Packing halls that load pallets by hand, or with slow layer machines, need a four-axis palletizing robot arm. It takes cases, sacks and layers from a conveyor and stacks them on pallets round its foot. The load must stay level without attention from the programmer.

The operator runs the machines over three shifts in dusty halls and repairs them with its own fitters. They must be able to regrease every joint, and change motors, cables and the position-memory supply, with the robot still on its floor anchors. Routine maintenance must not lose the position reference. If it is lost, it must be found again with hand tools. When power is cut, the load must stay up.

The robot goes onto prepared floor plates, carries existing grippers and is fed from a separate cabinet. We expect to need 400 a year.

| Item | Target or limit |
|---|---|
| Payload, gripper included | 160 kg |
| Reach, swing axis to tool axis | 3,159 mm |
| Vertical travel of the tool face | at least 2,700 mm |
| Swing | half a turn each way, at 140°/s |
| Turning the load | at least 300° each way, at 305°/s |
| Load inertia about the tool axis | up to 70 kg m² |
| Repeatability | within 1 mm |
| Mass without cabinet | at most 1,900 kg |
| Gripper interface | 125 mm circle, twelve places at 30°: ten M10 screws, two opposite 10 mm pins; 63 mm centre bore |
| Floor anchors | eight M20, at (±320, ±270) and (±270, ±320) mm |
| Supply | 200 V three-phase |
| Services along the arm | six 8 mm air hoses; 23 signal wires and earth |

**Design reasoning**

**What the arm has to carry**

The payload weighs 1.57 kN. With a 1,250 mm lower arm lying level, it alone asks 160 × 9.81 × 1.25 = 1,960 N m at the shoulder. With the arm's own parts I estimate 6,300 N m. At full reach and 140°/s the payload moves at 7.7 m/s and holds 4.8 kJ. These two figures shape the balancing and the stops.

**1. Keep the heavy drives at the shoulder**

A drive in the elbow would be simpler. But a motor and reducer of the size needed weigh about 65 kg, and would add 65 × 9.81 × 1.25 = 800 N m to the shoulder. I put both arm drives on one shoulder axis, on opposite sides of the head. The near one tilts the lower arm. The far one turns a 480 mm crank, and a rod carries its motion to the upper arm's tail.

The shoulder sits 300 mm ahead of the swing axis and 880 mm above the floor. The arms are 1,250 and 1,400 mm, and the tool axis is 250 mm ahead of the wrist. With 160° between the arms, shoulder to wrist is 2,610 mm, so reach is 300 + 2,610 + 250 = 3,160 mm.

**2. Level the load with rods**

A fifth servo at the wrist could hold the load level. It would have to hold 160 × 9.81 × 0.25 = 390 N m from the payload, and its mass would ride at the arm's end. Two parallelograms do it without control: head lug, rear rod and triangular link, then link, top rod and wrist.

Their lever angles matter. The rear lever, 332 mm at 25°, stays at least 20° from its dead point while the lower arm goes from 45° back to 90° forward. The top lever, 565 mm at 141.5°, stays more than 21° away while the upper arm goes from 15.5° up to 120° down.

**3. Balance the lower arm with springs**

A counterweight 0.7 m behind the shoulder would need 3,330 / (9.81 × 0.7) = 485 kg, which breaks the mass limit. Two nested springs in a can on trunnions pull on a pin 180 mm from the shoulder. With the arm level they pull 19.7 kN on a 169 mm lever, or 3,330 N m. About 3,000 N m is left for the drive to hold.

The springs would throw the piston out if its screw were undone without the fitter's draw studs. So two more M12 studs stay in the can, with nuts 2 mm behind the piston when the arm is upright. Caught after those 2 mm, the springs' 10 kN puts about 400 MPa on each stud, which yields at 900. The washer that holds the balancer's eye on its pin is 38 mm wide: the 46 mm one used elsewhere would rub on the bearing's outer ring, which starts at 40.4 mm.

The upper arm gets an iron counterweight of about 110 kg on the crank, where there is room for it.

**4. Match drives to axes**

| Axis | Ratio | Rated / peak, N m | Motor speed at full axis speed |
|---|---|---|---|
| Swing | 44 × 94/26 = 159 | 3,800 / 9,500 | 3,710 rpm at 140°/s |
| Lower arm | 171 | 4,100 / 10,300 | 3,990 rpm at 140°/s |
| Upper arm | 171 | 4,100 / 10,300 | 3,990 rpm at 140°/s |
| Tool | 21 × 90/24 = 79 | 550 / 1,500 | 4,000 rpm at 305°/s |

The three large axes share one 4.5 kW motor, so the operator stocks one spare. The motors reach 4,500 rpm. The cycloidal reducers are bought with main bearings, which carry the joints. Swing and tool reducers are hollow, for cables and tool lines. Their peak ratings are 10,000 and 1,500 N m; those at the shoulder take 11,000 N m.

**5. Bend the drive rod round the elbow**

In the tightest fold, 22° between the arms, the line between the rod's eyes passes 480 × sin 16° = 132 mm from the elbow axis. A straight rod 140 mm wide would come within 62 mm, and the elbow's cheek has a radius of 87 mm. So the shank bows out by 210 mm.

That costs bending. I sized rod and bearings for 64 kN. The full drive peak in that fold gives 10,300 / (0.48 × sin 16°) = 78 kN. The 140 × 48 mm shank then sees 78,000/6,720 + 78,000 × 210/156,800 = 116 MPa, and more where it curves. Ductile iron yields at about 250 MPa, so it bears a single peak; fatigue at the curves and the sling hole has to be worked out. The inner bearing rises to an estimated 130 kN, against 160 kN static. Below 26° between the arms the controller therefore holds the upper arm's drive to 8,400 N m, which keeps the rod at 8,400 / (0.48 × sin 16°) = 63 kN.

**6. Make the rod and arm pivots adjustable and greasable**

Rod ends have steel pins in pairs of taper roller bearings, preloaded by shims. At the elbow a taper pair in the far cheek locates the arm, and a cylindrical roller bearing floats in the near cheek, so no thrust spreads the fork. Grease enters between each seal and its bearings and leaves on their far side.

Lined bushes would leave the balancer's rod without grease. It runs in two bronze ones with grease pockets, and a nipple on the can's nose feeds the room between them. They are 25 mm long, to leave space for it; 2 kN of side load on one gives only 2,000 / (40 × 25) = 2 MPa. The stop lever has a nipple in its hub.

**7. Let the swing pass half a turn**

A fixed stop would take its own width out of the travel. A dog on the head instead pushes over a pivoted lever, which lands on a pad at either side. Urethane buffers catch a sinking arm.

**8. Grip the cables on both sides of each joint**

About a metre of harness lies free between a grommet in the base and one over the swing tube, and shares the twist. A window behind the connector plate lets fitters change it in place. The air hoses end in six ports on the upper arm near the elbow; the signal wires go on to the wrist.

**Making, at 400 a year**

- Base, head, arms, crank, drive rod and balancer can: sand-cast ductile iron, machined. Cores form the hollow sections, and patterns suit the volume.
- Link, levelling rods and wrist housing: sand-cast aluminium A356, to keep the moving end light.
- Counterweight: sand-cast iron, slotted so that its walls freeze soundly.
- Rod pins and arm shafts: turned 42CrMo4, with bearing and seal seats ground in one holding.
- Caps, spacers, tubes and tool flange: turned C45.
- Gears: hobbed and case-hardened 16MnCr5.
- Covers, harness plates and dog: cut from S235 plate.
- Springs: coiled, ends ground, shot-peened and preset.
- Bought: motors, reducers, bearings, seals, sockets, buffers, screws.

**Assembly**

1. Bolt the swing reducer under the head, lower both onto the base and bolt from below.
2. Fit harness bracket, bridge and swing motor.
3. Hang the balancer can on its trunnions.
4. Join lower arm, crank, counterweight and drive rod; lower them between the cheeks.
5. Push in the near shoulder reducer, then its plate and motor. Screw the far ring into the head and do the same on that side.
6. With the arm upright, fit piston rod, springs and piston. Two M12 studs draw the piston down. Once its screw is in, add the two catch studs and their nuts, all set with thread locker, then the lid.
7. Screw the cable clamps into both arms, then fit upper arm, elbow shaft, bearings and link.
8. Add the prebuilt wrist, then pin the rods.
9. Finish harness, connector plate and grease; set zero with pins through the reamed holes.

For service, the swing motor lifts out once the crank stands upright and the harness bridge is off. The battery board has a second socket, so a new pack goes in before the old one leaves.

**Check against the brief**

- Payload 160 kg: to be tested at full speed. Holding it takes about 3,000 N m of the 4,100 rated at the lower arm.
- Reach: met, 3,160 mm.
- Vertical travel: missed on a level floor. The axes give 1,250 + 1,400 × sin 15.5° + 1,400 = 3,024 mm, but 820 mm of that lies below the robot's foot, which leaves 2,204 mm. A plinth of 0.5 m brings it to the target; the buyer must be asked whether the floor plates may carry one.
- Swing: 140°/s is met. ±180° is met with the present stop, which catches the head only 2° later; to be checked again with the resized one.
- Turning the load: met, ±360° at 305°/s.
- Inertia: to be tested; peak torque gives 1,500/70 = 21 rad/s², less the drive's own share.
- Repeatability: to be tested.
- Mass: 1,700 kg is specified, against 1,900 allowed; the drawn parts and those still missing have to be added up.
- Gripper, anchors and supply: met, with ten M10 and two 10 mm pin holes on 125 mm, a 63 mm bore, eight 22 mm holes at the places asked, and 200 V motors.
- Services: met for the signal wires; missed for air beyond the elbow, from where the operator must run hoses on to the gripper. Six hoses must go on to the wrist, clipped along the upper arm; their slack at the wrist pivot has to be tried.
- Greasing: missed at one joint. The ball bearing between lower arm and crank is sealed and has no grease inlet. It must be an open one between seals, fed through the arm's foot, which may widen the hub; that has to be worked out.
- Changes on the anchors: met for motors and battery, with the arm propped while a shoulder motor is out. To be tested for the cables inside the arms, whose clamps go in before the arms are joined.
- Position reference: met, by the second socket and the zero pins.
- Load held without power: each motor has a spring-applied brake; to be tested.
- Dust: not shown. The arm's joints have seals, but the balancer can's open vent holes need filters, and motors and sockets a stated protection class.
- Three shifts: the lives of bearings, gears and springs must be calculated for a stacking cycle.

Weak spots: dog and lever end a jogged or pushed swing, but cannot stop a loaded one at full speed. That relies on controller limits and brakes. The robot must bring a rated hard stop itself: dog, lever, pin and their seat in the base must be resized for the energy of payload and arms at full speed, with longer-stroke absorbers in place of the 5 mm pads, then tested. The upper arm has no buffer at the lower end of its travel. It needs one between head and crank, just past 120° down; its place has to be worked out. The balancer stays loaded at about 10 kN with the arm upright, so fitters must use the draw studs. If they forget, the catch studs hold the piston, but only with the arm upright: with the arm level it would hit them after 210 mm and could break them. So the can may be opened only with the arm upright. A rule alone doesn't ensure that: the lid needs a lock that frees it only in that position.

The model that follows still lacks the resized swing stop, the buffer, the lid's lock, the vent filters, the open ball bearing with its grease inlet and the air hoses to the wrist. It can't be released without them.

design.py (build123d, millimetres) builds the pieces and their assembly, and ends with product, the parts list, where each made piece names the folder of its shop programs. Its other words: bodies: what moves as one, the first standing still; joins: how the copies of a body hold; joints: a tree, each at 0 in the pose drawn; loops: pins that close a linkage; couples: gears, screws, belts and cables; followers: pushed along until they touch; springs: their two ends; cables: drawn only; order: each copy with the way it comes from, and how far; show: about six seconds of the product at work; stands: false if it is held, hung or bolted down; mounted: what a wall, door or bench holds; pushed: stays until it is moved on; yearly: how many are made in a year; spec: the ratings, loads, sizes and flows of such a product; drives: what moves each axis; tools: tool points with their payload; unit: two parts of one bought reducer or screw; tolerances: datums, sizes and fits that matter, by piece. Part 1 of 5:

FILE: design.py
"""Four-axis palletizing robot: 160 kg payload, 3159 mm reach. The arm points to -x; the near side is -y."""
import math
from collections import namedtuple
from functools import cache

from build123d import *


X, Y, Z = Vector(1, 0, 0), Vector(0, 1, 0), Vector(0, 0, 1)


def polar(r, angle):
    return r * math.cos(math.radians(angle)), r * math.sin(math.radians(angle))


def upright(r, angle):
    """A point in the plane of the arm, at that angle from +x toward +z."""
    u, v = polar(r, angle)
    return Vector(u, 0, v)


# ---- Axes and linkage
OFFSET, HEIGHT = 300, 880  # shoulder axis: ahead of the swing axis, above the floor
LOWER, UPPER = 1250, 1400
WRIST_AHEAD, WRIST_DROP = 250, 300
CRANK, TAIL_RISE = 480, 6  # crank and tail; the tail stands this far above the upper arm's line
REAR_LEVER, REAR_ANGLE = 332, 25
TOP_LEVER, TOP_ANGLE = 565, 141.5
LEAN, RISE = 33, 0.5
SHOULDER = Vector(-OFFSET, 0, HEIGHT)
ELBOW = SHOULDER + upright(LOWER, 90 - LEAN)
WRIST = ELBOW + upright(UPPER, 180 - RISE)
REAR, TOP, TAIL = upright(REAR_LEVER, REAR_ANGLE), upright(TOP_LEVER, TOP_ANGLE), upright(CRANK, TAIL_RISE)
LUG = SHOULDER + REAR

# ---- Castings and fits
DRAFT = math.tan(math.radians(1.5))
STOCK, SKIM = 3, 0.4  # on cast faces that are milled, and that are only ground flat
LEAD = 1  # lead-in chamfer
PLAY, WIDE_PLAY = 0.06, 0.2  # off the diameter of a spigot, and of one over 400
PRESS, TURNED_PRESS = 0.04, 0.08  # on the diameter of a pressed shaft that is ground, and that is only turned
CONE_FIT, CUP_FIT = 0.02, 0.03  # m5 on a bearing's shaft; N7 in a boss whose load goes round the cup, which is chilled to go in
SHIM = 0.5  # DIN 988 shim rings, picked at assembly, set the preload of each pair of taper roller bearings
CORD, CORD_SQUEEZED = 3, 2.4  # O-rings
# ISO 4762 screws of class 12.9, set with thread locker: pitch, clearance hole, head diameter, key
METRIC = {3: (0.5, 3.4, 5.5, 2.5), 4: (0.7, 4.5, 7, 3), 5: (0.8, 5.5, 8.5, 4), 6: (1, 6.6, 10, 5), 8: (1.25, 9, 13, 6), 10: (1.5, 11, 16, 8),
          12: (1.75, 13.5, 18, 10), 16: (2, 17.5, 24, 14), 20: (2.5, 22, 30, 17)}
PORT_D, PORT_PITCH = 16.66, 1.337  # 3/8 inch pipe thread
PLUG_D, PLUG_PITCH, GREASE_WAY = 10, 1, 3  # grease plugs, M10 x 1; each pivot has an inlet and an outlet, with its bearings between them
DRAIN_D, DRAIN_PITCH = 18, 1.5  # the swing reducer's outlet
ZERO_PIN, ROLL_ZERO_PIN = 8, 6  # reamed holes that line up across a joint at its zero, and take the fitter's pin

# ---- End stops: urethane buffers meet their castings a degree or two past the ranges, and catch an arm that sinks with its brake released
Buffer = namedtuple("Buffer", "at angle")  # its seat, and the way that it points in the plane of the arm
BUFFER_D, BUFFER_H, BUFFER_M = 50, 25, 10
FORWARD_STOP, BACK_STOP, FOLD_STOP = Buffer(Vector(-67, 165, 253), 242), Buffer(Vector(152, 70, -158.5), 217), Buffer(Vector(-28, 165, 319), -22)  # on the lower arm: L 92, L -47, 21 degrees between the arms
STRETCH_STOP, RAISE_STOP = Buffer(Vector(340, 77, -29.6), 280.4), Buffer(Vector(96, 176, 688), 90)  # on the tail: 161.3 degrees between the arms; on the head: U 17.5

# ---- Base
BASE_HALF, BASE_THICK = 360, 35
ANCHOR_D, ANCHOR_FAR, ANCHOR_NEAR = 22, 320, 270
BARREL_R, BARREL_TOP, BASE_WALL = 250, 185, 22
BOX_HALF, BOX_END, TOWER_R, TOWER_TOP, HORN_TOP, HORN_Y = 160, 480, 392, 312, 360, 108
PANEL_W, PANEL_H, PANEL_Z, PANEL_THICK = 310, 264, 172, 8  # connector plate
STOP_X, STOP_REACH, STOP_THICK, STOP_HUB, STOP_TIP = 446, 82, 29, 24, 10
STOP_PIN, STOP_SUNK, STOP_SWING = 20, 20, 32  # its shoulder screw, how deep that is let into the base, and the angle at which it lies on a pad
STOP_PAD = (44, 18, 5)  # urethane: long, high, thick

# ---- Hollow reducers of the swing and the flange, with their spur stages
Hollow = namedtuple("Hollow", "od length carrier proud spigot spigot_h pilot sleeve seat hub tube bore case_m case_n case_r bolt_m bolt_n bolt_r wheel_m wheel_r "
                              "module teeth pinion face shaft key motor_z motor_angle ratio")
SWING = Hollow(444, 93, 339, 12, 380, 8, 200, 153, 25, 112, 100, 88, 12, 24, 208, 16, 12, 138, 8, 66, 2.5, 94, 26, 24, 35, 10, 82, 200, 44)  # its motor lifts out once the crank stands upright and the harness's bridge is off
ROLL = Hollow(236, 76, 185, 6, 196, 6, 110, 112, 38, 80, 70, 63, 8, 30, 108, 10, 6, 74, 5, 48, 2, 90, 24, 18, 24, 8, 84, 116, 21)
SWING_Z = BARREL_TOP + SWING.length + SWING.proud  # the head's underside
ROLL_AT = Vector(-WRIST_AHEAD, 0, -182)  # the wrist housing's underside
TUBE_FLANGE, TUBE_COLLAR, TUBE_STEP = 18, 20, 12
PILOT_H = 8  # of a reducer's carrier

# ---- Head
RIM_R, RIM_TOP, COLUMN_R, COLUMN_TOP, HEAD_WALL = 360, 316, 292, 640, 22
HEAD_FLOOR, HEAD_DECK, BROW_Z = 326, 366, 712
NEAR_CHEEK, NEAR_CHEEK_R = (-319, -255), 188
FAR_CHEEK, FAR_CHEEK_R, FAR_BORE = (200, 235), 260, 410
RING_D, RING_THICK, RING_R, RING_N = 490, 25, 227, 24
TRUNNION = SHOULDER + Vector(516, 0, -9)
NEAR_WALL, FAR_WALL = (-445, -395), (14, 69)
FAR_RIB, FAR_RIB_EDGE = (30, 54), 164  # inside the column, it carries the far trunnion's wall and the balancer's pull down to the deck
# Rows of its body: z, then its corners as circles (x, y, radius): front near, rear near, rear far, front far
HEAD_ROWS = [(312, (-4, -4, 288), (4, -4, 288), (4, 4, 288), (-4, 4, 288)), (395, (-16, -16, 280), (6, -8, 286), (6, 3, 286), (-8, 6, 285)),
             (470, (-86, -78, 230), (2, -32, 274), (2, -2, 274), (-48, 22, 252)), (550, (-215, -160, 156), (-2, -58, 257), (-2, -13, 257), (-170, 70, 172)),
             (630, (-325, -214, 103), (-2, -68, 249), (-2, -17, 249), (-275, 119, 113)), (BROW_Z, (-420, -249, 68), (-2, -68, 249), (-2, -18, 249), (-360, 159, 72))]
DOG_THICK, DOG_NOSE = 20, 390

# ---- Shoulder drives, measured from the motor's face toward the middle of the robot
L_FACE, U_FACE = -340, 285
PLATE_D, PLATE_BOSS, PLATE_STEP, PLATE_THICK, PLATE_R, PLATE_N = 340, 244, 21, 18, 150, 16
CASE_D, CASE_BODY, CASE_FLANGE, CASE_END, CARRIER_D, CARRIER_END, CARRIER_PILOT = 325, 280, 24, 88, 256, 118, 150
CASE_START = PLATE_STEP + PLATE_THICK
CARRIER_BOLTS = [polar(r, 120 * k + a) for k in range(3) for r, a in ((112, 42), (112, 60), (112, 78), (88, 49), (88, 71))]
SHOULDER_RATIO = 171

# ---- Servo motors
Servo = namedtuple("Servo", "flange thick spigot bolt_m bolt_r body brake end cap socket shaft out key plug")
LARGE = Servo(180, 18, 114.3, 12, 100, 190, 256, 300, 76, 68, 35, 55, 10, 36)
SMALL = Servo(130, 12, 110, 8, 72.5, 105, 140, 176, 66, 48, 24, 46, 8, 24)
SPIGOT_H = 4

# ---- Lower arm. Rows: z along it, front, rear, near side, far side, corner radius
FOOT_R, NEAR_FOOT, FAR_FOOT, ARCH_Y, ARCH_Z = 180, (-248, -188), (0, 100), -140, 118
ARM_WALL, FORK, FORK_R = 12, (102, 145), 87
FAR_FORK = 168  # the face of the far cheek, which takes a pair of bearings
LOWER_ROWS = [(40, -168, 160, -206, 94, 18), (130, -138, 108, -194, 97, 22), (240, -126, 62, -166, 114, 24), (380, -124, 46, -140, 126, 24), (560, -124, 44, -130, 128, 24),
              (760, -124, 40, -130, 128, 24), (890, -128, 50, -132, 132, 22), (1030, -140, 52, -141, 141, 16), (1150, -116, 64, -142, 142, 12), (1250, -82, 82, -142, 142, 12)]
SPRING_PIN_R = 180  # the balancer's pin on the near foot
HUB_BORE, HUB_OD, HUB_WIDE, HUB_Y = 220, 300, 38, 30  # bearing 61944 between far foot and crank
HUB_NIP = 0.1  # the crank's stub ends this far within the inner ring: the flat retainer nips the ring, then seats on the stub

# ---- Upper arm. Rows: x along it, half width, underside, top, corner radius
UPPER_ROWS = [(-1400, 70, -66, 66, 14), (-1310, 70, -62, 72, 16), (-1220, 70, -54, 77, 20), (-1110, 70, -36, 80, 22), (-900, 70, -10, 106, 22),
              (-640, 73, 14, 140, 22), (-430, 84, 30, 166, 20), (-290, 93, 30, 181, 12)]
BEAM_WALL, TIP_R, TIP_HALF, ELBOW_HALF, ELBOW_R, BOX_FRONT, LEVER_Y = 9, 72, 72, 95, 90, -310, 60
TAIL_BOLTS, TAIL_DOWELS, DOWEL_D, DOWEL_LONG = [(124, 0), (186, 16), (186, 70), (124, 92)], [(155, 46), (-40, -55)], 12, 50
DOWEL_SLIP, DOWEL_PLACE = 0.03, 0.03  # the tail lever's play on the arm's dowels, and the zone in which its two holes lie
ELBOW_BORES, WRIST_BORES = (62, 64), (52, 54)  # near and far: stepped, so that no seat of a shaft is driven through another's bore
PORT_YS, PORT_Z = [-65 + 26 * k for k in range(6)], 9
HATCH_X, HATCH_Z, HATCH_D = -866, -24, 116

# ---- Wrist
WRIST_HALF, WRIST_FORK, WRIST_BOSS_R, WRIST_FLOOR = 127, (80, 148), 70, -104
WRIST_PART, WRIST_SOLE = -107, -160  # the y and the z at which its casting is widest
COVER_AT, COVER_W, COVER_H, COVER_THICK = Vector(-301, -WRIST_HALF - 1, 121), 58, 84, 3
FLANGE_D, FLANGE_BORE, FLANGE_CIRCLE = 160, 63, 125  # tool face: ten M10 and two pins of 10

# ---- Rod ends: an overhung pin in two taper roller bearings, set back to back
Taper = namedtuple("Taper", "name bore od wide cone cup inner_r outer_r roller rollers angle lean apex reach grams")  # the catalogue's sizes
PIN_BEARING = Taper("32008", 40, 68, 19, 19, 14.5, 1, 1, 6.6, 22, 13.856, 12.358, -114.304, 126.157, 270)
WRIST_BEARING = Taper("30210", 50, 90, 21.75, 20, 17, 1.5, 1.5, 9.4, 20, 15.996, 14.12, -127.99, 143.474, 540)
ELBOW_BEARING = Taper("30212", 60, 110, 23.75, 22, 19, 2, 1.5, 11.8, 19, 14.931, 13.126, -170.172, 187.151, 900)
LINK_BEARING = Taper("33110", 50, 85, 26, 26, 20, 1.5, 1.5, 7.8, 23, 15, 13.46, -128.8, 145, 590)
DRIVE_BEARING = Taper("33210", 50, 90, 32, 32, 24.5, 1.5, 1.5, 9.6, 19, 15.4, 13.55, -128.3, 147.4, 850)
Roller = namedtuple("Roller", "name bore od wide track roller rollers rows rib shoulder lip grams")  # cylindrical rollers; shoulder and lip: the diameters of the inner and the outer ribs
FLOATING_BEARING = Roller("NJ 212", 60, 110, 22, 72, 14, 16, 1, 4, 77.5, 95, 850)  # in the elbow's near cheek
EYE_BEARING = Roller("SL04 5006-PP", 30, 55, 34, 37, 6, 21, 2, 5, 40, 40.4, 350)  # in the balancer's eye: sealed, without a cage, 50 kN dynamic and 67 kN static
SHORT_BOSS, LONG_BOSS, DRIVE_BOSS, CAP_THICK = 70, 100, 110, 8
SEAL_LIP, SEAL_LAND, PIN_HEADROOM = 3, 12, 16  # the shoulder behind the seal; up to the first cone; for washer and screw under the cap
EYE, EYE_GAP, END_PLATE_D, END_PLATE_THICK, END_SPIGOT = 36, 4, 56, 12, 3
# seal: shaft, housing, width; mouth: the bore that clears the rollers; fillet: at the pin's shoulders
Duty = namedtuple("Duty", "bearing boss_r cap_r cap_n cap_start seal mouth shim eye fillet cap washer")
LIGHT = Duty(PIN_BEARING, 50, 43, 2, 90, (48, 62, 8), 65, 55, 35, 0.8, "Pin cap", "Large washer")  # the levelling rods pull 6 kN at rest
MEDIUM = Duty(LINK_BEARING, 57, 50, 3, 30, (60, 75, 8), 81, 65, None, 1.2, "Link cap", "Wide washer")
HEAVY = Duty(DRIVE_BEARING, 58, 51, 3, 30, (60, 75, 8), 86, 70, 45, 1.2, "Drive cap", "Wide washer")
# y: the boss's face toward the rod; way: from there to its cap; inlet: the angle at which grease goes in, and pad: how far that stands off the boss
Pivot = namedtuple("Pivot", "y way length inlet duty pad", defaults=[LIGHT, 0.5])
LUG_PIVOT, REAR_PIVOT = Pivot(-376, -1, LONG_BOSS, 90), Pivot(-344, 1, SHORT_BOSS, REAR_ANGLE)
TOP_PIVOT, HORN_PIVOT = Pivot(-158, -1, LONG_BOSS, TOP_ANGLE), Pivot(-126, 1, SHORT_BOSS, 70, pad=9)
TAIL_PIVOT, CRANK_PIVOT = Pivot(112, -1, DRIVE_BOSS, TAIL_RISE, HEAVY), Pivot(156, 1, DRIVE_BOSS, 90, HEAVY)
HUB_PIVOT = Pivot(-158, -1, LONG_BOSS, 270, MEDIUM)  # the link's hub, on the end of the elbow shaft
ELBOW_SEAT, WRIST_SEAT = 117, 120  # where the elbow's outer rings meet their shoulders, and the wrist's cones their collar and spacer
ELBOW_SEAL, WRIST_SEAL, RING_SEAL = (70, 85, 8), (60, 80, 8), (60, 80, 8)
ELBOW_MOUTH, ELBOW_GAP = 98, 5  # the room between an elbow seal and its bearing, where the grease goes in

# ---- Spring balancer: x runs from its trunnions to its lid
CAN_Y, CAN_R, CAN_WALL, CAN_FRONT, CAN_NOSE, CAN_END = -165, 150, 11, -156, -232, 296
CAN_MOUTH, LID_RIM, LID_N, STUD_R = 268, 10, 12, 62  # STUD_R: where the fitter's two M12 studs draw the piston down, and two more stay to catch it
SPRING_PIN = SHOULDER + upright(SPRING_PIN_R, -LEAN)
PULL = (TRUNNION - SPRING_PIN).length
PISTON_ROD, ROD_D, SPIGOT_STEP = 588, 40, 14  # from the pin to the piston's face; the rod; the height of each spring's spigot
GUIDE_D, GUIDE_HEAD, GUIDE_END, BUSH_D, BUSH_LONG, WIPER = 56, 12, -20, 44, 25, (ROD_D, 50, 7)  # the rod's guide, with a bush at each end and room for grease between them
GUIDE_FLANGE, GUIDE_SCREW_R, CHROME = 84, 35, 0.015  # the guide is screwed on, so that no press fit closes its bushes; the coat on the rod
EYE_R, EYE_HALF, ROD_START, STUD_M, STUD_PITCH, STUD_ENDS = 40, 20, 66, 20, 1.5, (22, 28)  # the rod's eye, and the stud that reaches so far into eye and rod
Coil = namedtuple("Coil", "wire outer coils free hand seat")  # seat: how far behind the piston's face it bears
OUTER_SPRING, INNER_SPRING = Coil(22, 256, 6.25, 650, "right", 2 * SPIGOT_STEP), Coil(17, 198, 8, 630, "left", SPIGOT_STEP)  # hot-coiled, peened and preset, for 700 MPa at full stroke
JOURNAL_D, JOURNAL_LONG, TRUNNION_D, TRUNNION_CAP = 40, 28, 50, 116

# ---- Harness. A lane is (u, v, diameter): a cable's place in its bundle
LANE, TRUNK_LANE, BASE_ROOF = 11.5, -18, 148
# A metre of it lies free between two grommets, in a loop under the swing axis and up its tube, and shares the 180 degrees of twist
GROMMET_AT, GROMMET_HOLE, GROMMET_LONG, LOOP_R = Vector(BARREL_R - 4, 0, 98), 80, 20, 78
DUCT, WINDOW_HALF, BRACKET_SCREWS = (135, 50, 146), 100, [(-117, 0), (117, 0)]  # half width, floor and roof of the duct; its window into the hollow, over which the lower grommet is screwed
BRIDGE_R, BRIDGE_POST = 80, 90  # the pillars that carry the head's grommet
MOTOR_LANES = {"L": ((20, 6, 19), (25, -14, 7)), "S": ((-20, 6, 19), (13, 27, 7)), "U": ((0, 12, 19), (-13, 27, 7))}  # power and encoder
WRIST_LANES = [(LANE, 0, 10), (-LANE, 0, 7), (0, 0, 12)]  # power and encoder of the fourth axis, and the user's wires
HOSE_LANES = [(LANE * u, LANE * v, 8) for v in (-1, 1) for u in (-1, 0, 1)]
# The harness is gripped on both sides of every joint: in base and head, under the lower arm's arch, in both arms toward the elbow, and before and behind the wrist pivot
GRIP_AT, GRIP_HOLE, GRIP_LONG, GRIP_SCREWS = Vector(-29, -70, ARCH_Z), 50, 30, [(-67, 0), (67, 0)]
SQUEEZE, BAND_WIDE = 0.4, 9  # off the diameter of the hole for each cable in a grommet; the band that draws a grommet tight
CLAMP_LONG, CLAMP_HALF, CLAMP_PLATE, CLAMP_SCREWS = 86, 33, 6, [(-33, 0), (33, 0)]  # DIN 3015-1, group 6
Clamp = namedtuple("Clamp", "at across wall")  # its seat inside an arm's near wall, the way from screw to screw, and the wall under their heads
LOWER_GRIP, UPPER_GRIP = Clamp(Vector(-41, -114, 604), X, 15), Clamp(Vector(-101, -60, 112), -Z, 17)
CLIP_D, CLIP_WALL, CLIP_SCREW, CLIP_POST = 22, 2.8, 20, 60  # hold the wrist's cables, the first on the upper arm's hatch
TIP_CLIP, WRIST_CLIP, WRIST_CLIP_TURN = Vector(-1257, 0, 52), Vector(-150, -10, WRIST_FLOOR + STOCK + BRIDGE_POST), 60  # the second under the upper arm's roof, the third on a pillar in the wrist


# ---------------------------------------------------------------- features that the pieces share
def frame(at, way=Z, x=None):
    """A place whose z points along way."""
    way = Vector(way)
    return Plane(Vector(at), x_dir=x or (Y if abs(way.X) > 0.9 else X), z_dir=way).location


def turned(profile, at=(0, 0, 0), way=Z):
    """An outline of (r, z), revolved."""
    return Solid.revolve(Face(Wire.make_polygon([(r, 0, z) for r, z in profile])), 360, Axis.Z).moved(frame(at, way))


def pin(at, way, d, length):
    return Solid.make_cylinder(d / 2, length).moved(frame(at, way))


def block(x0, x1, y0, y1, z0, z1):
    return Solid.make_box(x1 - x0, y1 - y0, z1 - z0, Plane((x0, y0, z0)))


def point(u, v, level, along):
    return Vector({"x": (level, u, v), "y": (u, level, v), "z": (u, v, level)}[along])


def belt(circles, level, along="y", inset=0.0):
    """The outline of a belt laid anticlockwise round circles (u, v, radius); a negative radius is a hollow."""
    circles = [(u, v, r - inset) for u, v, r in circles]
    on = lambda c, a: point(c[0] + c[2] * math.sin(a), c[1] - c[2] * math.cos(a), level, along)
    if len(circles) == 1:
        return Wire([Edge.make_circle(circles[0][2], Plane(point(*circles[0][:2], level, along), z_dir=point(0, 0, 1, along)))])
    pairs = list(zip(circles, circles[1:] + circles[:1]))
    ways = [math.atan2(b[1] - a[1], b[0] - a[0]) - math.asin((b[2] - a[2]) / math.dist(a[:2], b[:2])) for a, b in pairs]
    edges = []
    for k, (a, b) in enumerate(pairs):
        sweep = (ways[k] - ways[k - 1]) % math.tau - (math.tau if a[2] < 0 else 0)
        edges += [Edge.make_three_point_arc(*(on(a, ways[k - 1] + sweep * t) for t in (0, 0.5, 1))), Edge.make_line(on(a, ways[k]), on(b, ways[k]))]
    return Wire(edges)


def oblong(u0, u1, v0, v1, r):
    return [(u0 + r, v0 + r, r), (u1 - r, v0 + r, r), (u1 - r, v1 - r, r), (u0 + r, v1 - r, r)]


def slab(circles, a, b, widest=None, edge=(0, 0), along="y"):
    """A belt outline drawn out from a to b. With widest it has draft both ways from that level; edge rounds its two ends."""
    if widest is None:
        solid = Solid.extrude(Face(belt(circles, a, along)), point(0, 0, b - a, along))
    else:
        solid = Solid.make_loft([belt(circles, level, along, abs(level - widest) * DRAFT) for level in sorted({a, widest, b})], ruled=True)
    axis = point(0, 0, 1, along)
    for level, radius in zip((a, b), edge):
        if radius:
            solid = solid.fillet(radius, [e for e in solid.edges() if all(abs(e.position_at(t).dot(axis) - level) < 1e-3 for t in (0, 0.5, 1))])
    return solid


def prism(corners, a, b, along="y"):
    return Solid.extrude(Face(Wire.make_polygon([point(u, v, a, along) for u, v in corners])), point(0, 0, b - a, along))


def crowned(u0, u1, y0, y1, r):
    """A link's section, (across, y), with draft both ways from y = 0."""
    near, far, crown = -y0 * DRAFT, y1 * DRAFT, 0.4 * (u1 - u0)
    return [(u0 + r + near, y0 + r, r), (u1 - r - near, y0 + r, r), (u1 - crown, 0, crown), (u1 - r - far, y1 - r, r), (u0 + r + far, y1 - r, r), (u0 + crown, 0, crown)]


def ring_of(at, way, r, count, start=0.0):
    return spread(at, way, [polar(r, start + 360 * k / count) for k in range(count)])


def spread(at, way, places):
    return [(frame(at, way) * Pos(u, v)).position for u, v in places]


# Machined features. at lies on the finished face and way points out of it; over is the metal that stands above that face.
Seat = namedtuple("Seat", "at way face steps over free", defaults=[(), STOCK + 1, ()])  # a round face, and bores (diameter, depth) in it; free: those that fit nothing
Pad = namedtuple("Pad", "at way wide high over turn", defaults=[STOCK + 1, 0])  # a flat face
Holes = namedtuple("Holes", "spots way d depth thread pitch reamed", defaults=[0, 0, False])
CUTTER_R = 10  # the radius that the end mill leaves in the corners of a pad


def tapped(spots, way, m, length, through=0, pitch=0):
    """Threads of that length; through: the thickness of a wall that they pass."""
    pitch = pitch or METRIC[m][0]
    drill = round(m - pitch, 1) if m < 15 else round(2 * (m - pitch)) / 2
    return Holes(spots, way, drill, through + 4 * pitch if through else length + 3 * pitch, (m, through + 2 * pitch if through else length), pitch)


def clearance(spots, way, m, through):
    return Holes(spots, way, METRIC[m][1], through + 1)


def clamp_holes(spots, way, through, sunk=0):
    """Take the screws that hold a casting on the machine's table, and are sunk on one or both sides where the cutter passes over them."""
    sides = [([Vector(p) for p in spots], way), ([Vector(p) - way * through for p in spots], -way)]
    drilled = [clearance(*s, 6, min(through / 2, 60)) for s in sides] if through > 75 else [clearance(*sides[0], 6, through)]
    return drilled + [Holes(*s, 18, 11) for s in sides[:sunk]]


def grease_port(at, way, depth, d=GREASE_WAY):
    """The thread for a plug, and the way on from it to that depth."""
    return [tapped([at], way, PLUG_D, 9, 0, PLUG_PITCH), Holes([at - way * 12], way, d, depth - 12)]


def counterbores(spots, way, m, depth):
    return [Seat(p, way, 0, [(METRIC[m][2] + 2, depth)], 0) for p in spots]


def cutters(feature):
    """The room that a machined feature takes out."""
    if isinstance(feature, Pad):
        w, h = feature.wide / 2, feature.high / 2
        return [slab(oblong(-w, w, -h, h, CUTTER_R), 0, feature.over, along="z").moved(frame(feature.at, feature.way) * Rot(0, 0, feature.turn))]
    if isinstance(feature, Seat):
        top = feature.face / 2 or feature.steps[0][0] / 2
        profile, level = [(0, feature.over or 1), (top, feature.over or 1), (top, 0)], 0
        for k, (d, depth) in enumerate(feature.steps):
            led_in = (k or feature.face) and d not in feature.free
            profile += [(d / 2 + LEAD, level), (d / 2, level - LEAD)] if led_in else [(d / 2, level)]
            profile.append((d / 2, level := -depth))
        return [turned(dict.fromkeys(profile + [(0, level)]), feature.at, feature.way)]
    r, (major, length) = feature.d / 2, feature.thread or (feature.d, 0)
    thread = [(major / 2, -length), (r, -length)] if length else []
    profile = [(0, 0.5), (major / 2, 0.5), *thread, (r, -feature.depth), (0, -feature.depth - r * math.tan(math.radians(31)))]
    return [turned(profile, p, feature.way) for p in feature.spots]


def machine(features):
    """Cuts faces and bores, then holes, from the part that is being built."""
    for kind in (Pad, Seat, Holes):
        if rooms := [room for f in features if isinstance(f, kind) for room in cutters(f)]:
            add(rooms, mode=Mode.SUBTRACT)


def finished(blank, features):
    with BuildPart() as piece:
        add(blank)
        machine(features)
    return piece.part


def side(y):
    return Y if y > 0 else -Y


def boss_of(at, pivot, widest=None):
    """The cast boss of a rod end."""
    a, b = sorted((pivot.y - pivot.way * STOCK, pivot.y + pivot.way * (pivot.length + STOCK)))
    return slab([(at.X, at.Z, pivot.duty.boss_r + 1)], a, b, (a + b) / 2 if widest is None else widest)


def core_of(at, d, a, b):
    """The cored hole for a bore along y."""
    return pin((at.X, a, at.Z), Y, d - 2 * STOCK, b - a)


def lip_of(seal):
    """The bore of the shoulder on which a seal stops."""
    return seal[0] + 4


def cone_proud(bearing):
    return bearing.wide - bearing.cup


def pivot_core(at, pivot, beyond=12):
    """The stepped core of a rod end's boss."""
    lip, seat, step = lip_of(pivot.duty.seal) / 2 - STOCK, pivot.duty.bearing.od / 2 - STOCK - 1, SEAL_LAND + cone_proud(pivot.duty.bearing) + STOCK
    return turned([(0, -beyond), (lip, -beyond), (lip, step), (seat, step), (seat, pivot.length + beyond), (0, pivot.length + beyond)], at + Y * pivot.y, Y * pivot.way)


def inlet_of(at, pivot):
    """The place and the way of the plug through which grease goes in between seal and inner bearing; the old grease leaves by the cap."""
    way = upright(1, pivot.inlet)
    return at + Y * (pivot.y + pivot.way * (SEAL_LAND + cone_proud(pivot.duty.bearing) / 2)) + way * (pivot.duty.boss_r + pivot.pad), way


def pivot_cuts(at, pivot):
    """Both faces of a rod end's boss, its bearing and seal seats in one line, each with its shoulder, the threads for its cap, and its grease inlet."""
    duty, way, length = pivot.duty, Y * pivot.way, pivot.length
    face, lip, mouth = 2 * duty.boss_r + 6, lip_of(duty.seal), at + Y * pivot.y + way * length
    steps = [(duty.bearing.od - CUP_FIT, length - SEAL_LAND - cone_proud(duty.bearing)), (duty.mouth, length - SEAL_LAND), (duty.seal[1], length - SEAL_LIP), (lip, length + STOCK + 1)]
    return [Seat(at + Y * pivot.y, -way, face, [(lip, LEAD)], free=(lip,)), Seat(mouth, way, face, steps, free=(duty.mouth, lip)),
            tapped(ring_of(mouth, way, duty.cap_r, duty.cap_n, duty.cap_start), way, 6, 14), *grease_port(*inlet_of(at, pivot), duty.boss_r + pivot.pad - duty.mouth / 2 + 1)]


def eye_cuts(at, pivot, inner, outer):
    """A rod's eye; inner and outer: the metal that stands above its two faces."""
    way, face, bore = Y * pivot.way, 2 * pivot.duty.boss_r + 24, pivot.duty.eye
    return [Seat(at + Y * pivot.y - way * EYE_GAP, way, face, [(bore, EYE + STOCK + 1)], inner), Seat(at + Y * pivot.y - way * (EYE_GAP + EYE), -way, face, [(bore, LEAD)], outer)]


def grip_screws(clamp):
    """Where the heads of a harness clamp's screws bear."""
    return [clamp.at + clamp.across * u - Y * clamp.wall for u, _ in CLAMP_SCREWS]


def buffer_seat(buffer, r=8):
    """The two corners, as circles, of the cast face on which a buffer stands."""
    corners = [buffer.at - upright(r, buffer.angle) + upright(u * (BUFFER_D / 2 - r), buffer.angle + 90) for u in (-1, 1)]
    return [(p.X, p.Z, r) for p in corners]


def buffer_thread(buffer):
    return tapped([buffer.at], upright(1, buffer.angle), BUFFER_M, 18)


def motor_spots(at, way, motor, angle=0):
    return ring_of(at, way, motor.bolt_r, 4, 45 + angle)


def motor_pad(unit, motor, at, floor, widest):
    half = motor.flange / 2 + 2
    return slab(oblong(-half, half, -half, half, 16), floor, at.Z + STOCK, widest, along="z").moved(Location((at.X, at.Y, 0), (0, 0, unit.motor_angle)))


def motor_cuts(unit, motor, at, bore, deep):
    """The face and register of an upright motor, and the way for its pinion."""
    return [Pad(at, Z, motor.flange + 6, motor.flange + 6, 14, unit.motor_angle), Seat(at, Z, motor.spigot + 4, [(motor.spigot, 6), (bore, deep)], 0.5, (bore,))]


def motor_of(unit, at):
    """Where the motor of a hollow reducer stands."""
    return Vector(at) + Vector(*polar(unit.module * (unit.teeth + unit.pinion) / 2, unit.motor_angle), unit.motor_z)


# ---------------------------------------------------------------- base
SWING_AT = Vector(0, 0, SWING_Z)
SWING_MOTOR, ROLL_MOTOR = motor_of(SWING, SWING_AT), motor_of(ROLL, ROLL_AT)
PANEL_AT = Vector(BOX_END, 0, PANEL_Z)
PANEL_HOLES = [(u * (PANEL_W / 2 - 9), v * (PANEL_H / 2 - 12)) for u in (-1, 1) for v in (-1, 0, 1)]
CORNERS = [(u, v) for u in (-1, 1) for v in (-1, 1)]


@cache
def base_outside():
    side_of_plate = [(-320, -320, 40), (-262, -332, 28), (-150, -410, -100), (0, 0, 332), (150, -410, -100), (262, -332, 28)]
    plate = [(*polar(math.hypot(u, v), math.degrees(math.atan2(v, u)) + 90 * k), r) for k in range(4) for u, v, r in side_of_plate]
    with BuildPart() as base:
        add(slab(plate, -STOCK, BASE_THICK + 1, -STOCK, along="z"))
        add(slab(oblong(-BASE_HALF, -300, -55, 55, 10), -STOCK, BASE_THICK + 1, -STOCK, along="z"))  # locating pad
        add(turned([(0, 0), (302, 0), (301, 42), (294, 47), (268, 49), (257, 54), (BARREL_R + 2, 66), (BARREL_R - 1, BARREL_TOP + STOCK), (0, BARREL_TOP + STOCK)]))
        add(slab(oblong(100, 440, -BOX_HALF, BOX_HALF, 12), BASE_THICK - 1, 172, BASE_THICK - 1, (0, 10), "z"))  # cable duct
        tower = slab(oblong(300, BOX_END - 1, -BOX_HALF - 3, BOX_HALF + 3, 14), BASE_THICK + 3, HORN_TOP, BASE_THICK + 3, (0, 5), "z")
        add(tower.cut(slab([(0, 0, TOWER_R + 5)], 171, HORN_TOP + 1, HORN_TOP + 1, along="z"), block(300, 500, -18, 18, TOWER_TOP + STOCK, 400),
                      block(300, 500, -HORN_Y, HORN_Y, TOWER_TOP + STOP_PAD[1] + 2, 400)))  # the swing stop lies between two low shoulders
        add(slab(oblong(-PANEL_W / 2, PANEL_W / 2, PANEL_Z - PANEL_H / 2, PANEL_Z + PANEL_H / 2, 8), 440, BOX_END + SKIM, along="x"))
    return base.part


@cache
def base_room():
    """The hollow under the reducer, and the duct that opens into it from the connector plate: the harness is laid and changed this way."""
    half, floor, roof = DUCT
    with BuildPart() as room:
        add(slab([(0, 0, BARREL_R - BASE_WALL)], -40, BASE_ROOF, -40, (0, 16), "z"))
        add([pin((0, 0, 100), Z, SWING.bore, 130), slab(oblong(-WINDOW_HALF, WINDOW_HALF, floor + 2, roof - 2, 16), 150, GROMMET_AT.X + 1, along="x")])
        add(slab(oblong(-half, half, floor, roof, 16), GROMMET_AT.X, 440, along="x"))
        add(slab(oblong(-half - 1, half + 1, floor - 1, 286, 16), 414, BOX_END + 40, along="x"))
        add(slab(oblong(-22, 22, 263, 300, 8), 400, BOX_END - 10, along="x"), mode=Mode.SUBTRACT)  # boss for the stop's screw
    return room.part


@cache
def base_casting():
    return base_outside() - base_room()


CARRIER_SPOTS = ring_of((0, 0, BARREL_TOP - 35), -Z, SWING.bolt_r, SWING.bolt_n, 15)  # the reducer is bolted on from below


JACK_FAR, JACK_NEAR = 282, 234
GUTTER_D, GUTTER_DEEP, DRAIN_AT = SWING.pilot - 10, 14, Vector(0, BARREL_R, 165)  # take the old grease from under the reducer
SWING_ZERO = Vector(340, 0, 0)
STOP_AT = Vector(STOP_X, 0, TOWER_TOP)
STOP_SLANT = STOP_SWING - math.degrees(math.asin((STOP_HUB - STOP_TIP) / (STOP_REACH - STOP_TIP)))  # of the lever's flank, where it lies on a pad


def stop_shoulder(way, along, across):
    """A point on the tower's top, measured from the stop's pin along one shoulder toward the swing axis, and across to that shoulder."""
    return STOP_AT + Vector(*polar(along, 180 - way * STOP_SLANT)) + Vector(*polar(across, way * (90 - STOP_SLANT)))


def base_cuts():
    top, foot = Vector(0, 0, BARREL_TOP), lambda a, b: [Vector(u * x, v * y, BASE_THICK) for u, v in CORNERS for x, y in sorted({(a, b), (b, a)})]
    locating = [Vector(x, -277, BASE_THICK) for x in (-100, 100)]
    return [Pad(Vector(), -Z, 2 * BASE_HALF + 24, 2 * BASE_HALF + 24),
            *[Seat(p, Z, 38) for p in foot(ANCHOR_FAR, ANCHOR_NEAR)],
            Seat(top, Z, 2 * BARREL_R + 4, [(SWING.pilot, PILOT_H + 1), (GUTTER_D, GUTTER_DEEP), (SWING.tube + TUBE_COLLAR, PILOT_H + TUBE_FLANGE)], free=(GUTTER_D,)),
            *[Seat(p, Z, 42, (), 24) for p in locating],
            Pad(STOP_AT - X * 8, Z, 120, 42, 30), *[Pad(stop_shoulder(way, 10, STOP_HUB + STOP_PAD[2] - 20), Z, 136, 40, 30, -way * STOP_SLANT) for way in (-1, 1)],
            Seat(STOP_AT, Z, STOP_PIN + 6, [(STOP_PIN, STOP_SUNK)], 0.5), Pad(PANEL_AT, X, PANEL_W + 30, PANEL_H + 10),
            Holes(foot(ANCHOR_FAR, ANCHOR_NEAR), Z, ANCHOR_D, BASE_THICK + 1), Holes(locating, Z, 20, BASE_THICK + 1, reamed=True),
            Holes([Vector(-338, 0, BASE_THICK + 1)], Z, 12, BASE_THICK + 2, reamed=True),
            tapped([p + Z for p in foot(JACK_FAR, JACK_NEAR)], Z, 16, 0, BASE_THICK + 1), tapped([p + Z for p in foot(330, 330)], Z, 8, 16),  # jacking screws and levelling marks
            *[Seat(p, -Z, 30, (), 3) for p in CARRIER_SPOTS], clearance(CARRIER_SPOTS, -Z, SWING.bolt_m, 35),
            tapped([STOP_AT - Z * STOP_SUNK], Z, 16, 0, 29), tapped(spread(PANEL_AT, X, PANEL_HOLES), X, 6, 14), tapped(spread(GROMMET_AT, X, BRACKET_SCREWS), X, 6, 14),
            tapped([DRAIN_AT], Y, DRAIN_D, 14, 0, DRAIN_PITCH)._replace(depth=BARREL_R - GUTTER_D / 2 + 6), Holes([SWING_ZERO + Z * 172], Z, ZERO_PIN, 16, reamed=True),
            tapped([Vector(*polar(BARREL_R + 1, 159), 102)], Vector(*polar(1, 159)), 6, 10)]  # for the user's earth strap


def make_base():
    return finished(base_casting(), base_cuts())


# ---------------------------------------------------------------- head
L_AT, U_AT = SHOULDER + Y * L_FACE, SHOULDER + Y * U_FACE
DOG_SPOTS = [Vector(*polar(330, 180 + a), RIM_TOP) for a in (-34, -12, 12, 34)]
DOG_SCREWS = [Vector(p.X, p.Y, SWING_Z - STOCK) for p in DOG_SPOTS]
LIMITER_SPOTS = [Vector(*polar(334, a), SWING_Z - STOCK) for a in (20, 60, 100, 340)]
LIFTING_LUG = SHOULDER + Vector(-54, FAR_CHEEK[0] + 19, 277)
LIFTING_SEAT = Vector(130, sum(NEAR_WALL) / 2, 926)  # the second M20 eyebolt: the folded robot hangs between it and the lug
HEAD_CLAMPS = clamp_holes([(x, 278, 430) for x in (-100, 100)], Y, 578) + clamp_holes([(LIFTING_LUG.X + 27, FAR_CHEEK[1] + STOCK, LIFTING_LUG.Z - 12)], Y, 38) + clamp_holes([(120, NEAR_WALL[0], 800)], -Y, 50)
FAR_PADS = [(-50, 290, 530), (50, 290, 530), (0, 290, 450)]  # for the transport bracket of the far side
L_ZERO, U_ZERO = 82.5, 7.5  # where the zero pins pass the far cheek, between the ring's screws
BRIDGE_SPOTS = [Vector(*polar(BRIDGE_R, SWING.motor_angle + a), HEAD_DECK + STOCK) for a in (-90, 90)]
SWING_PLUGS = [Vector(*polar(150, a), HEAD_DECK) for a in (80, 280)]
PINION_WAY = 78  # the cored bore through which the swing pinion goes down


def head_sections(wall=0):
    """The head's body is a round column that flares forward to the cheeks."""
    return [belt(corners, z, "z", wall) for z, *corners in HEAD_ROWS]


def head_casting(hollow=None):
    sx, sz, tx, tz = SHOULDER.X, SHOULDER.Z, TRUNNION.X, TRUNNION.Z
    with BuildPart() as head:
        add(Solid.make_loft(head_sections()))
        add([slab([(x, z, 22)], y - 80, y, y - 80) for x, y, z in FAR_PADS])
        rib = slab(oblong(FAR_RIB_EDGE, COLUMN_R, *FAR_RIB, 8), SWING_Z, BROW_Z + 1, along="z")
        add(Solid.make_loft(hollow or head_sections(HEAD_WALL), ruled=True).cut(rib), mode=Mode.SUBTRACT)
        add(slab(oblong(-70, 400, -400, 400, 30), COLUMN_TOP, 800, edge=(24, 0), along="z"), mode=Mode.SUBTRACT)
        add(turned([(0, SWING_Z - STOCK), (RIM_R - 3, SWING_Z - STOCK), (RIM_R, SWING_Z + 1), (RIM_R, RIM_TOP - 3), (RIM_R - 3, RIM_TOP), (COLUMN_R + 14, RIM_TOP), (COLUMN_R + 6, RIM_TOP + 4),
                    (COLUMN_R - 4, RIM_TOP + 22), (COLUMN_R - 8, HEAD_FLOOR + 6), (222, HEAD_FLOOR + 6), (206, HEAD_DECK - 16), (200, HEAD_DECK - 4), (182, HEAD_DECK + STOCK), (0, HEAD_DECK + STOCK)]))
        add(slab(oblong(-80, -4, -348, -272, 12), RIM_TOP - 2, 620, 620, along="z"))  # post under the balancer's bracket
        add(slab(oblong(-58, -26, 350, 570, 14), -322, -250), mode=Mode.SUBTRACT)  # hollow from inside
        sector = prism([(0, 0), polar(700, 243), polar(700, 305)], 300, 340, "z")
        add(turned([(280, 305), (RIM_R - 6, 305), (RIM_R - 6, 326), (RIM_R - 9, 329), (280, 329)]).intersect(sector).solids())  # raised seat for a range limiter
        add(motor_pad(SWING, LARGE, SWING_MOTOR, HEAD_FLOOR, HEAD_FLOOR))
        root = [belt([(r - 487, r - 316, r), (rear - 12, -304, 12), (rear - 12, -150, 12), (r - 487, -150, r)], z, "z") for z, rear, r in ((BROW_Z, -80, 68), (sz - 20, -118, 14))]
        add(Solid.make_loft(root, ruled=True).cut(block(-600, 0, NEAR_CHEEK[1] - 0.5, 0, 0, 1000)))
        add(slab([(sx, sz, NEAR_CHEEK_R + 1)], *NEAR_CHEEK, NEAR_CHEEK[1], (9, 0)))
        add(slab([(sx, sz, FAR_CHEEK_R), (-262, 540, 30), (-140, 560, 30)], FAR_CHEEK[0], FAR_CHEEK[1] + STOCK, FAR_CHEEK[0], (0, 4)))
        add(slab(oblong(LIFTING_LUG.X - 42, LIFTING_LUG.X + 42, sz + 220, LIFTING_LUG.Z + STOCK, 6), FAR_CHEEK[0], FAR_CHEEK[1] + STOCK))
        stop = slab([(-482, 856, 12), (-520, 778, 14), (-430, 680, 20), (-366, 674, 14), (-366, 716, 14)], 138, FAR_CHEEK[0] + 8, FAR_CHEEK[0] + 8, (5, 0))
        add(stop.cut(pin(SHOULDER + Y * 100, Y, 336, 150), slab([(-484, 800, 14), (-490, 772, 16), (-452, 736, 12)], 130, 166, 130, (0, 8))))  # the lower arm's stop
        add(slab([(-380, 636, 6), (-349, 634, 6), (-340, 683, 6), (-418, 699, 6)], BACK_STOP.at.Y - 30, BACK_STOP.at.Y + 30))  # and that of its heel
        add(slab([(RAISE_STOP.at.X, RAISE_STOP.at.Y, BUFFER_D / 2 + 2), (RAISE_STOP.at.X + 12, RAISE_STOP.at.Y + 20, 14)], COLUMN_TOP - 30, RAISE_STOP.at.Z, along="z"))
        # bracket for the balancer and the rear rod
        flank = [(-16, 606, 24), (150, 690, 108), (tx, tz, 70), (-16, 900, 24)]
        trough = slab(flank, NEAR_WALL[0], FAR_WALL[1], -200, (8, 0)).intersect(slab(oblong(NEAR_WALL[0] - 1, 200, 584, 1300, 120), -100, 400, along="x")).solids()[0]
        add(trough.cut(slab(oblong(NEAR_WALL[1], 300, 616, 1300, 90), -100, 400, along="x"), pin((0, 0, 500), Z, 456, 300), block(-100, 130, -100, 100, 500, 700)))
        add(slab([(190, 640, 30), (222, 610, 26), (258, 610, 26), (tx, tz, 69)], FAR_WALL[0], FAR_WALL[1] + STOCK, FAR_WALL[0]))
        add(slab([(LUG.X, LUG.Z, LIGHT.boss_r - 4), (-20, 860, 18), (84, 860, 18)], NEAR_WALL[0] - 2, NEAR_WALL[1] - 1, NEAR_WALL[1] - 1, (6, 4)))
        add(boss_of(LUG, LUG_PIVOT, NEAR_WALL[1] - 6).cut(pin(LUG + Y * LUG_PIVOT.y, Y, 120, 10)))
        add(slab([(tx, tz, 64)], NEAR_WALL[0] - 5 - STOCK, NEAR_WALL[1] - 4, NEAR_WALL[1] - 4))
        add([slab([(x, z, 25)], y, y + 50, y + 50) for x, y, z in FORK_PADS])
        add(slab([(-6, 800, 14), (104, 800, 14), (40, 932, 14), (-6, 932, 14)], NEAR_WALL[0] - 10, NEAR_WALL[0] + 16, NEAR_WALL[0] - 10, (0, 9)), mode=Mode.SUBTRACT)
        window = lambda z: [(-236, 606, 18), (-200, 552, 16), (-160, 552, 16), (-160, z, 16), (-236, z - 2, 18)]
        add([slab(window(650), -340, -180), slab(window(626), 190, 300)], mode=Mode.SUBTRACT)  # for the motors' leads
        add([core_of(SHOULDER, CASE_BODY, -330, -250), core_of(SHOULDER, PLATE_D + 4, -330, L_FACE + CASE_START + CASE_FLANGE - STOCK), core_of(SHOULDER, FAR_BORE, 199, 250),
             pivot_core(LUG, LUG_PIVOT), core_of(TRUNNION, TRUNNION_D, -460, 80), pin((0, 0, 280), Z, SWING.spigot - 2 * STOCK, HEAD_DECK - 14 - 280), pin((0, 0, 280), Z, SWING.tube - 2, 120),
             pin((SWING_MOTOR.X, SWING_MOTOR.Y, 280), Z, PINION_WAY - 2 * STOCK, 120)], mode=Mode.SUBTRACT)
    return head.part


FORK_PADS = [(50, NEAR_WALL[0] - 6, 746), (50, NEAR_WALL[0] + 3, 664), (-60, -356, 642)]  # for the transport brackets

def head_cuts():
    deck, shelf = Vector(0, 0, HEAD_DECK), L_AT + Y * (CASE_START + CASE_FLANGE)
    far, near_trunnion, far_trunnion = SHOULDER + Y * FAR_CHEEK[1], TRUNNION + Y * (NEAR_WALL[0] - 5), TRUNNION + Y * FAR_WALL[1]
    return [Seat(SWING_AT, -Z, SWING.od + 16, [(SWING.spigot, 12)]),
            Seat(deck - Z * 12, -Z, SWING.tube + 28, [(SWING.tube + 20, 12), (SWING.tube + 4, 22)], 3, (SWING.tube + 4,)), *motor_cuts(SWING, LARGE, SWING_MOTOR, PINION_WAY, SWING.motor_z - 11),
            Seat(SHOULDER + Y * NEAR_CHEEK[0], -Y, 0, [(PLATE_D + 6, shelf.Y - NEAR_CHEEK[0]), (CASE_BODY, NEAR_CHEEK[1] - NEAR_CHEEK[0] + 1)], 0),
            Seat(far, Y, RING_D + 8, [(FAR_BORE, FAR_CHEEK[1] - FAR_CHEEK[0] + 1)]),
            Seat(near_trunnion, -Y, 132, [(TRUNNION_D, NEAR_WALL[1] - near_trunnion.Y + 1)]), Seat(far_trunnion, Y, 132, [(TRUNNION_D, FAR_WALL[1] - FAR_WALL[0] + 1)]),
            *pivot_cuts(LUG, LUG_PIVOT)[1:], Pad(LIFTING_LUG, Z, 110, 62), Seat(LIFTING_SEAT, Z, 42, (), 8), *HEAD_CLAMPS,
            tapped(ring_of(SWING_AT, -Z, SWING.case_r, SWING.case_n, 7.5), -Z, SWING.case_m, 24), tapped(motor_spots(SWING_MOTOR, Z, LARGE, SWING.motor_angle), Z, LARGE.bolt_m, 0, 20),
            clearance(DOG_SCREWS, -Z, 12, RIM_TOP - SWING_Z + STOCK), tapped([Vector(*polar(334, a), SWING_Z - STOCK) for a in (250, 276, 290)], -Z, 16, 0, 42),
            tapped(LIMITER_SPOTS, -Z, 16, 0, RIM_TOP - SWING_Z + STOCK),
            tapped([p + Z * STOCK for p in SWING_PLUGS], Z, PLUG_D, 0, 17, PLUG_PITCH),
            tapped(ring_of(shelf, -Y, PLATE_R, PLATE_N, 180 / PLATE_N), -Y, 12, 0, NEAR_CHEEK[1] - shelf.Y),
            tapped(ring_of(far, Y, RING_R, RING_N), Y, 16, 0, FAR_CHEEK[1] - FAR_CHEEK[0] + 14),
            *[tapped(ring_of(p, side(p.Y), 46, 4, 45), side(p.Y), 8, 18) for p in (near_trunnion, far_trunnion)],
            tapped([Vector(p) for p in FORK_PADS], -Y, 12, 22), tapped([Vector(p) for p in FAR_PADS], Y, 12, 22), tapped([LIFTING_LUG, LIFTING_SEAT], Z, 20, 32), tapped(BRIDGE_SPOTS, Z, 6, 0, 17), buffer_thread(RAISE_STOP),
            Holes([SWING_ZERO + Z * RIM_TOP], Z, ZERO_PIN, RIM_TOP - SWING_Z + STOCK + 2, reamed=True),
            Holes([far + upright(RING_R, a) for a in (L_ZERO, U_ZERO)], Y, ZERO_PIN, FAR_CHEEK[1] - FAR_CHEEK[0] + 2, reamed=True)]


def make_head():
    return finished(head_casting(), head_cuts())


# ---------------------------------------------------------------- lower arm: origin on the shoulder axis, z along the arm
ARM_END, ARM_PIN = Vector(0, 0, LOWER), Vector(SPRING_PIN_R, 0, 0)
ELBOW_FACES, ELBOW_END, PORT_X = [-Y * FORK[1], Y * FAR_FORK], ELBOW_SEAT + FLOATING_BEARING.wide, -98
ELBOW_INLETS = [ARM_END + Vector(PORT_X, way * (ELBOW_SEAT - ELBOW_GAP / 2), 0) for way in (-1, 1)]
OUTLET_WAY = Vector(0, *polar(1, 74))  # the near bearing's old grease leaves through the ring's spigot and the top of the cheek; that of the far pair by their cap
ELBOW_OUTLET = ARM_END + Vector(0, -ELBOW_END - 2.5, ELBOW_BEARING.od / 2) + OUTLET_WAY * 30
ARM_STOPS = [FORWARD_STOP, BACK_STOP, FOLD_STOP]


def lower_shaft(rows, wall=0):
    return Solid.make_loft([belt(crowned(front + wall, rear - wall, near + wall, far - wall, max(r - wall, 8)), z, "z") for z, front, rear, near, far, r in rows])


@cache
def lower_outside():
    with BuildPart() as arm:
        add(lower_shaft(LOWER_ROWS))
        add(slab([(0, 0, FOOT_R + 3)], NEAR_FOOT[0], FAR_FOOT[1], 0, (5, 5)))
        add(slab([(60, 0, 100), (ARM_PIN.X, 0, 42)], NEAR_FOOT[0] + 2, NEAR_FOOT[1] + 4, NEAR_FOOT[1] + 4, (4, 0)))
        add(slab([(0, LOWER, FORK_R + 3)], -FORK[1] - STOCK, FAR_FORK + STOCK, 0))
        rib = slab([(0, LOWER, FORK_R - 8), (-44, 1030, 30)], 110, FAR_FORK - 2, 110)
        add(rib.cut(prism([(130, 980), (FAR_FORK, 1170), (200, 1170), (200, 980)], -200, 200, "x")))  # stiffens the far cheek, which places the upper arm
        add([slab(oblong(PORT_X - 1.5, -70, LOWER - 18, LOWER + 18, 6), *ends) for ends in ((-136, -60, -60), (60, 136, 60))])  # pads for the grease inlets
        add(slab([(-134, 266, 12), (-104, 266, 12), (-84, 330, 12)], 90, 190, 90, (0, 4)))  # lug for the buffers
        add([slab([*buffer_seat(FORWARD_STOP), (-86, 322, 10)], 90, 189), slab([*buffer_seat(FOLD_STOP), (-86, 324, 9), (-84, 290, 9)], 90, 188)])
        add(slab([*buffer_seat(BACK_STOP), (186, -146, 10), (168, -40, 8), (128, -112, 8)], BACK_STOP.at.Y - 28, FAR_FOOT[1] - STOCK - 1))  # heel
    return arm.part


def lower_gaps():
    """Between the feet, and in the fork."""
    return [slab(oblong(ARCH_Y, FAR_FOOT[0], -300, ARCH_Z, 14), -300, 300, along="x"),
            prism([(-300, -300), (300, -300), (300, 110), (96, 110), (96, -17), (-300, -17)], NEAR_FOOT[1], ARCH_Y + 20),
            slab([(-260, 600, 20), (-21, 984, -50), (160, 790, 20), (200, 1400, 20), (-260, 1400, 20)], -FORK[0], FORK[0], edge=(10, 10)),
            slab([(*polar(FOOT_R + out, a), 20) for out, a in ((10, 196), (30, 204), (10, 212))], FAR_FOOT[0] - 10, 58, edge=(0, 8))]  # a scoop in the far foot's rim


@cache
def lower_room():
    """The hollow and its openings for the harness."""
    roof = prism([(-260, 520), (-25, 1010), (160, 720), (200, 1400), (-260, 1400)], -200, 200)
    with BuildPart() as room:
        add(lower_shaft([(186, -131, 82, -180, 105, 23), *LOWER_ROWS[2:8]], ARM_WALL).cut(roof))
        add(slab(oblong(-84, 26, -128, -12, 24), 60, 260, along="z"))
        add(slab(oblong(-116, 70, -166, -22, 20), 138, 200, edge=(8, 0), along="z"))
        add([slab(oblong(x0, x1, -84, 30, 20), z, 1100, along="z") for x0, x1, z in ((-78, 14, 860), (-100, -40, 965), (-20, 34, 1000))])
        add(slab([(-146, 9, 12), (68, 9, 12), (68, 112, 12), (-96, 112, 12), (-130, 70, 12)], NEAR_FOOT[1], ARCH_Y + 10, edge=(8, 0)))
        x, y, z = LOWER_GRIP.at
        add(slab(oblong(x - 47, x + 47, z - 19, z + 19, 6), y - 16, y), mode=Mode.SUBTRACT)  # seat for the harness's clamp
    return room.part


def lower_bores():
    return [core_of(Vector(), CARRIER_PILOT, -260, -130), core_of(Vector(), CARRIER_D + 10, -260, L_FACE + CARRIER_END - STOCK), core_of(Vector(), HUB_OD, -5, 110), core_of(ARM_END, lip_of(ELBOW_SEAL), -160, 185),
            *[core_of(ARM_END, ELBOW_BEARING.od, *ends) for ends in ((-160, -ELBOW_SEAT - STOCK), (ELBOW_SEAT + STOCK, 185))]]


@cache
def lower_casting():
    with BuildPart() as arm:
        add(lower_outside())
        for room in (*lower_gaps(), lower_room(), *lower_bores()):
            add(room, mode=Mode.SUBTRACT)
    return arm.part


def cheek_cut(face):
    """From a cheek's face inward: the seat of its bearings, the room for grease, the seat of the seal, and the seal's shoulder."""
    seat, lip = face.length - ELBOW_SEAT, lip_of(ELBOW_SEAL)
    steps = [(ELBOW_BEARING.od, seat), (ELBOW_MOUTH, seat + ELBOW_GAP), (ELBOW_SEAL[1], seat + ELBOW_GAP + ELBOW_SEAL[2]), (lip, face.length - FORK[0] + 1)]
    return Seat(ARM_END + face, side(face.Y), 2 * FORK_R + 4, steps, free=(ELBOW_MOUTH, lip))


ARM_ZERO = upright(RING_R, L_ZERO)
LOWER_CLAMPS = clamp_holes([(-92, -175, ARM_ZERO.Z), ARM_ZERO - Y * 175], -Y, 292) + clamp_holes([(x, -146, 1090) for x in (-100, 30)], -Y, 292)


def lower_cuts():
    seat = Y * (L_FACE + CARRIER_END)
    return [Seat(seat, -Y, CARRIER_D + 10, [(CARRIER_PILOT, 9)], seat.Y - NEAR_FOOT[0] + 1),
            Seat(ARM_PIN + Y * (NEAR_FOOT[0] + 5), -Y, 60, [(ROD_D, NEAR_FOOT[1] - NEAR_FOOT[0] - 4)], 6),
            Seat(Y * (FAR_FOOT[1] - STOCK), Y, HUB_OD + 24, [(HUB_OD, FAR_FOOT[1] - STOCK + 1)], 10),
            *map(cheek_cut, ELBOW_FACES), *[Seat(p, -Y, 16) for p in grip_screws(LOWER_GRIP)], *LOWER_CLAMPS,
            tapped(spread(seat, -Y, CARRIER_BOLTS), -Y, 12, 24),
            *[tapped(ring_of(ARM_END + face, side(face.Y), 72, 6), side(face.Y), 8, 18) for face in ELBOW_FACES], clearance(grip_screws(LOWER_GRIP), -Y, 6, LOWER_GRIP.wall),
            *[cut for p in ELBOW_INLETS for cut in grease_port(p, -X, 1 - PORT_X - ELBOW_MOUTH / 2, ELBOW_GAP - 1)],
            Holes([ELBOW_OUTLET + OUTLET_WAY * 6], OUTLET_WAY, PLUG_D + 3, 6), *grease_port(ELBOW_OUTLET, OUTLET_WAY, 32),  # sunk, since it meets the cheek aslant
            Holes([ARM_ZERO + Y * 117], Y, ZERO_PIN, 26, reamed=True),
            tapped(spread(GRIP_AT, -Z, GRIP_SCREWS), -Z, 6, 14), *map(buffer_thread, ARM_STOPS)]


def make_lower_arm():
    return finished(lower_casting(), lower_cuts())


# ---------------------------------------------------------------- upper arm: origin on the elbow axis, the wrist toward -x
TIP, HATCH_AT = Vector(-UPPER, 0, 0), Vector(HATCH_X, 0, HATCH_Z)
VENTS = [(-1257, -64, 84), (-451, 22, 90)]  # openings in the underside: x, z, diameter


def upper_beam(rows, wall=0):
    sections = [[(y, z, r) for z, y, r in crowned(low + wall, top - wall, wall - half, half - wall, max(r - wall, 8))][::-1] for _, half, low, top, r in rows]
    return Solid.make_loft([belt(section, row[0], "x") for section, row in zip(sections, rows)])


@cache
def upper_outside():
    box = [(BOX_FRONT + 12, -6, 12), (-136, -80, -62), (0, 0, ELBOW_R + 1), (160, 40, 60), (-40, 130, 62), (BOX_FRONT + 12, 172, 12)]
    with BuildPart() as arm:
        add(upper_beam(UPPER_ROWS))
        add(slab([(TIP.X, 0, TIP_R + 1)], -TIP_HALF - STOCK, TIP_HALF + STOCK, 0))
        add(slab(box, -ELBOW_HALF, ELBOW_HALF, 0, (7, 7)))
        add(slab([(0, 0, 50)], -ELBOW_HALF - STOCK, -60, -60))
        add(slab(oblong(-228, -168, 56, 106, 6), -ELBOW_HALF - 6, -80, -80, (2, 0)))  # seat for the user's cable clamp
        add(slab(oblong(-372, BOX_FRONT + 12, 144, 170, 5), 2 - ELBOW_HALF, -50, -50, (2, 0)))  # and a second, on its upper edge
        add(turned([(0, -SKIM), (HATCH_D / 2, -SKIM), (HATCH_D / 2 + 9, 30), (0, 30)], HATCH_AT))
        add([turned([(0, 0), (d / 2 + 12, 0), (d / 2 + 16, 22), (0, 22)], (x, 0, z)) for x, z, d in VENTS])
        add(block(-102, 260, LEVER_Y + STOCK, 120, -120, 220), mode=Mode.SUBTRACT)  # rebate for the tail lever
    return arm.part


@cache
def upper_room():
    """The hollow, slotted at both ends for the harness."""
    with BuildPart() as room:
        add(upper_beam([(-1350, 70, -64, 69, 15), *UPPER_ROWS[1:]], BEAM_WALL))
        add(slab([(-280, 6, 10), (-130, 10, 10), (-130, 166, 10), (-290, 160, 10)], -83, 83, edge=(6, 6)))
        add(slab([(-150, 20, 16), (-90, -90, 16), (84, -100, 16), (112, -20, -20), (176, 26, 20), (170, 58, 20), (-40, 150, 26), (-150, 156, 16)], -60, 26))
        add(slab([(TIP.X - 70, -70, 20), (TIP.X + 20, -70, 20), (TIP.X + 70, -30, 16), (TIP.X + 70, 36, 16), (TIP.X, 80, 16), (TIP.X - 70, 80, 20)], -38, 38))
        add([pin((x, 0, z - 20), Z, d, 70) for x, z, d in VENTS + [(HATCH_X, HATCH_Z, 76)]])
        add(slab(oblong(TIP_CLIP.X - 14, TIP_CLIP.X + 14, -12, CLIP_SCREW + 12, 6), TIP_CLIP.Z, TIP_CLIP.Z + 24, along="z"), mode=Mode.SUBTRACT)  # seat for the harness's clip
    return room.part


@cache
def upper_casting():
    return upper_outside() - upper_room()


UPPER_CLAMPS = clamp_holes([(-1300, -70, 0)], -Y, 140) + clamp_holes([(-130, -ELBOW_HALF, 130), (-130, -ELBOW_HALF, 20)], -Y, 2 * ELBOW_HALF)
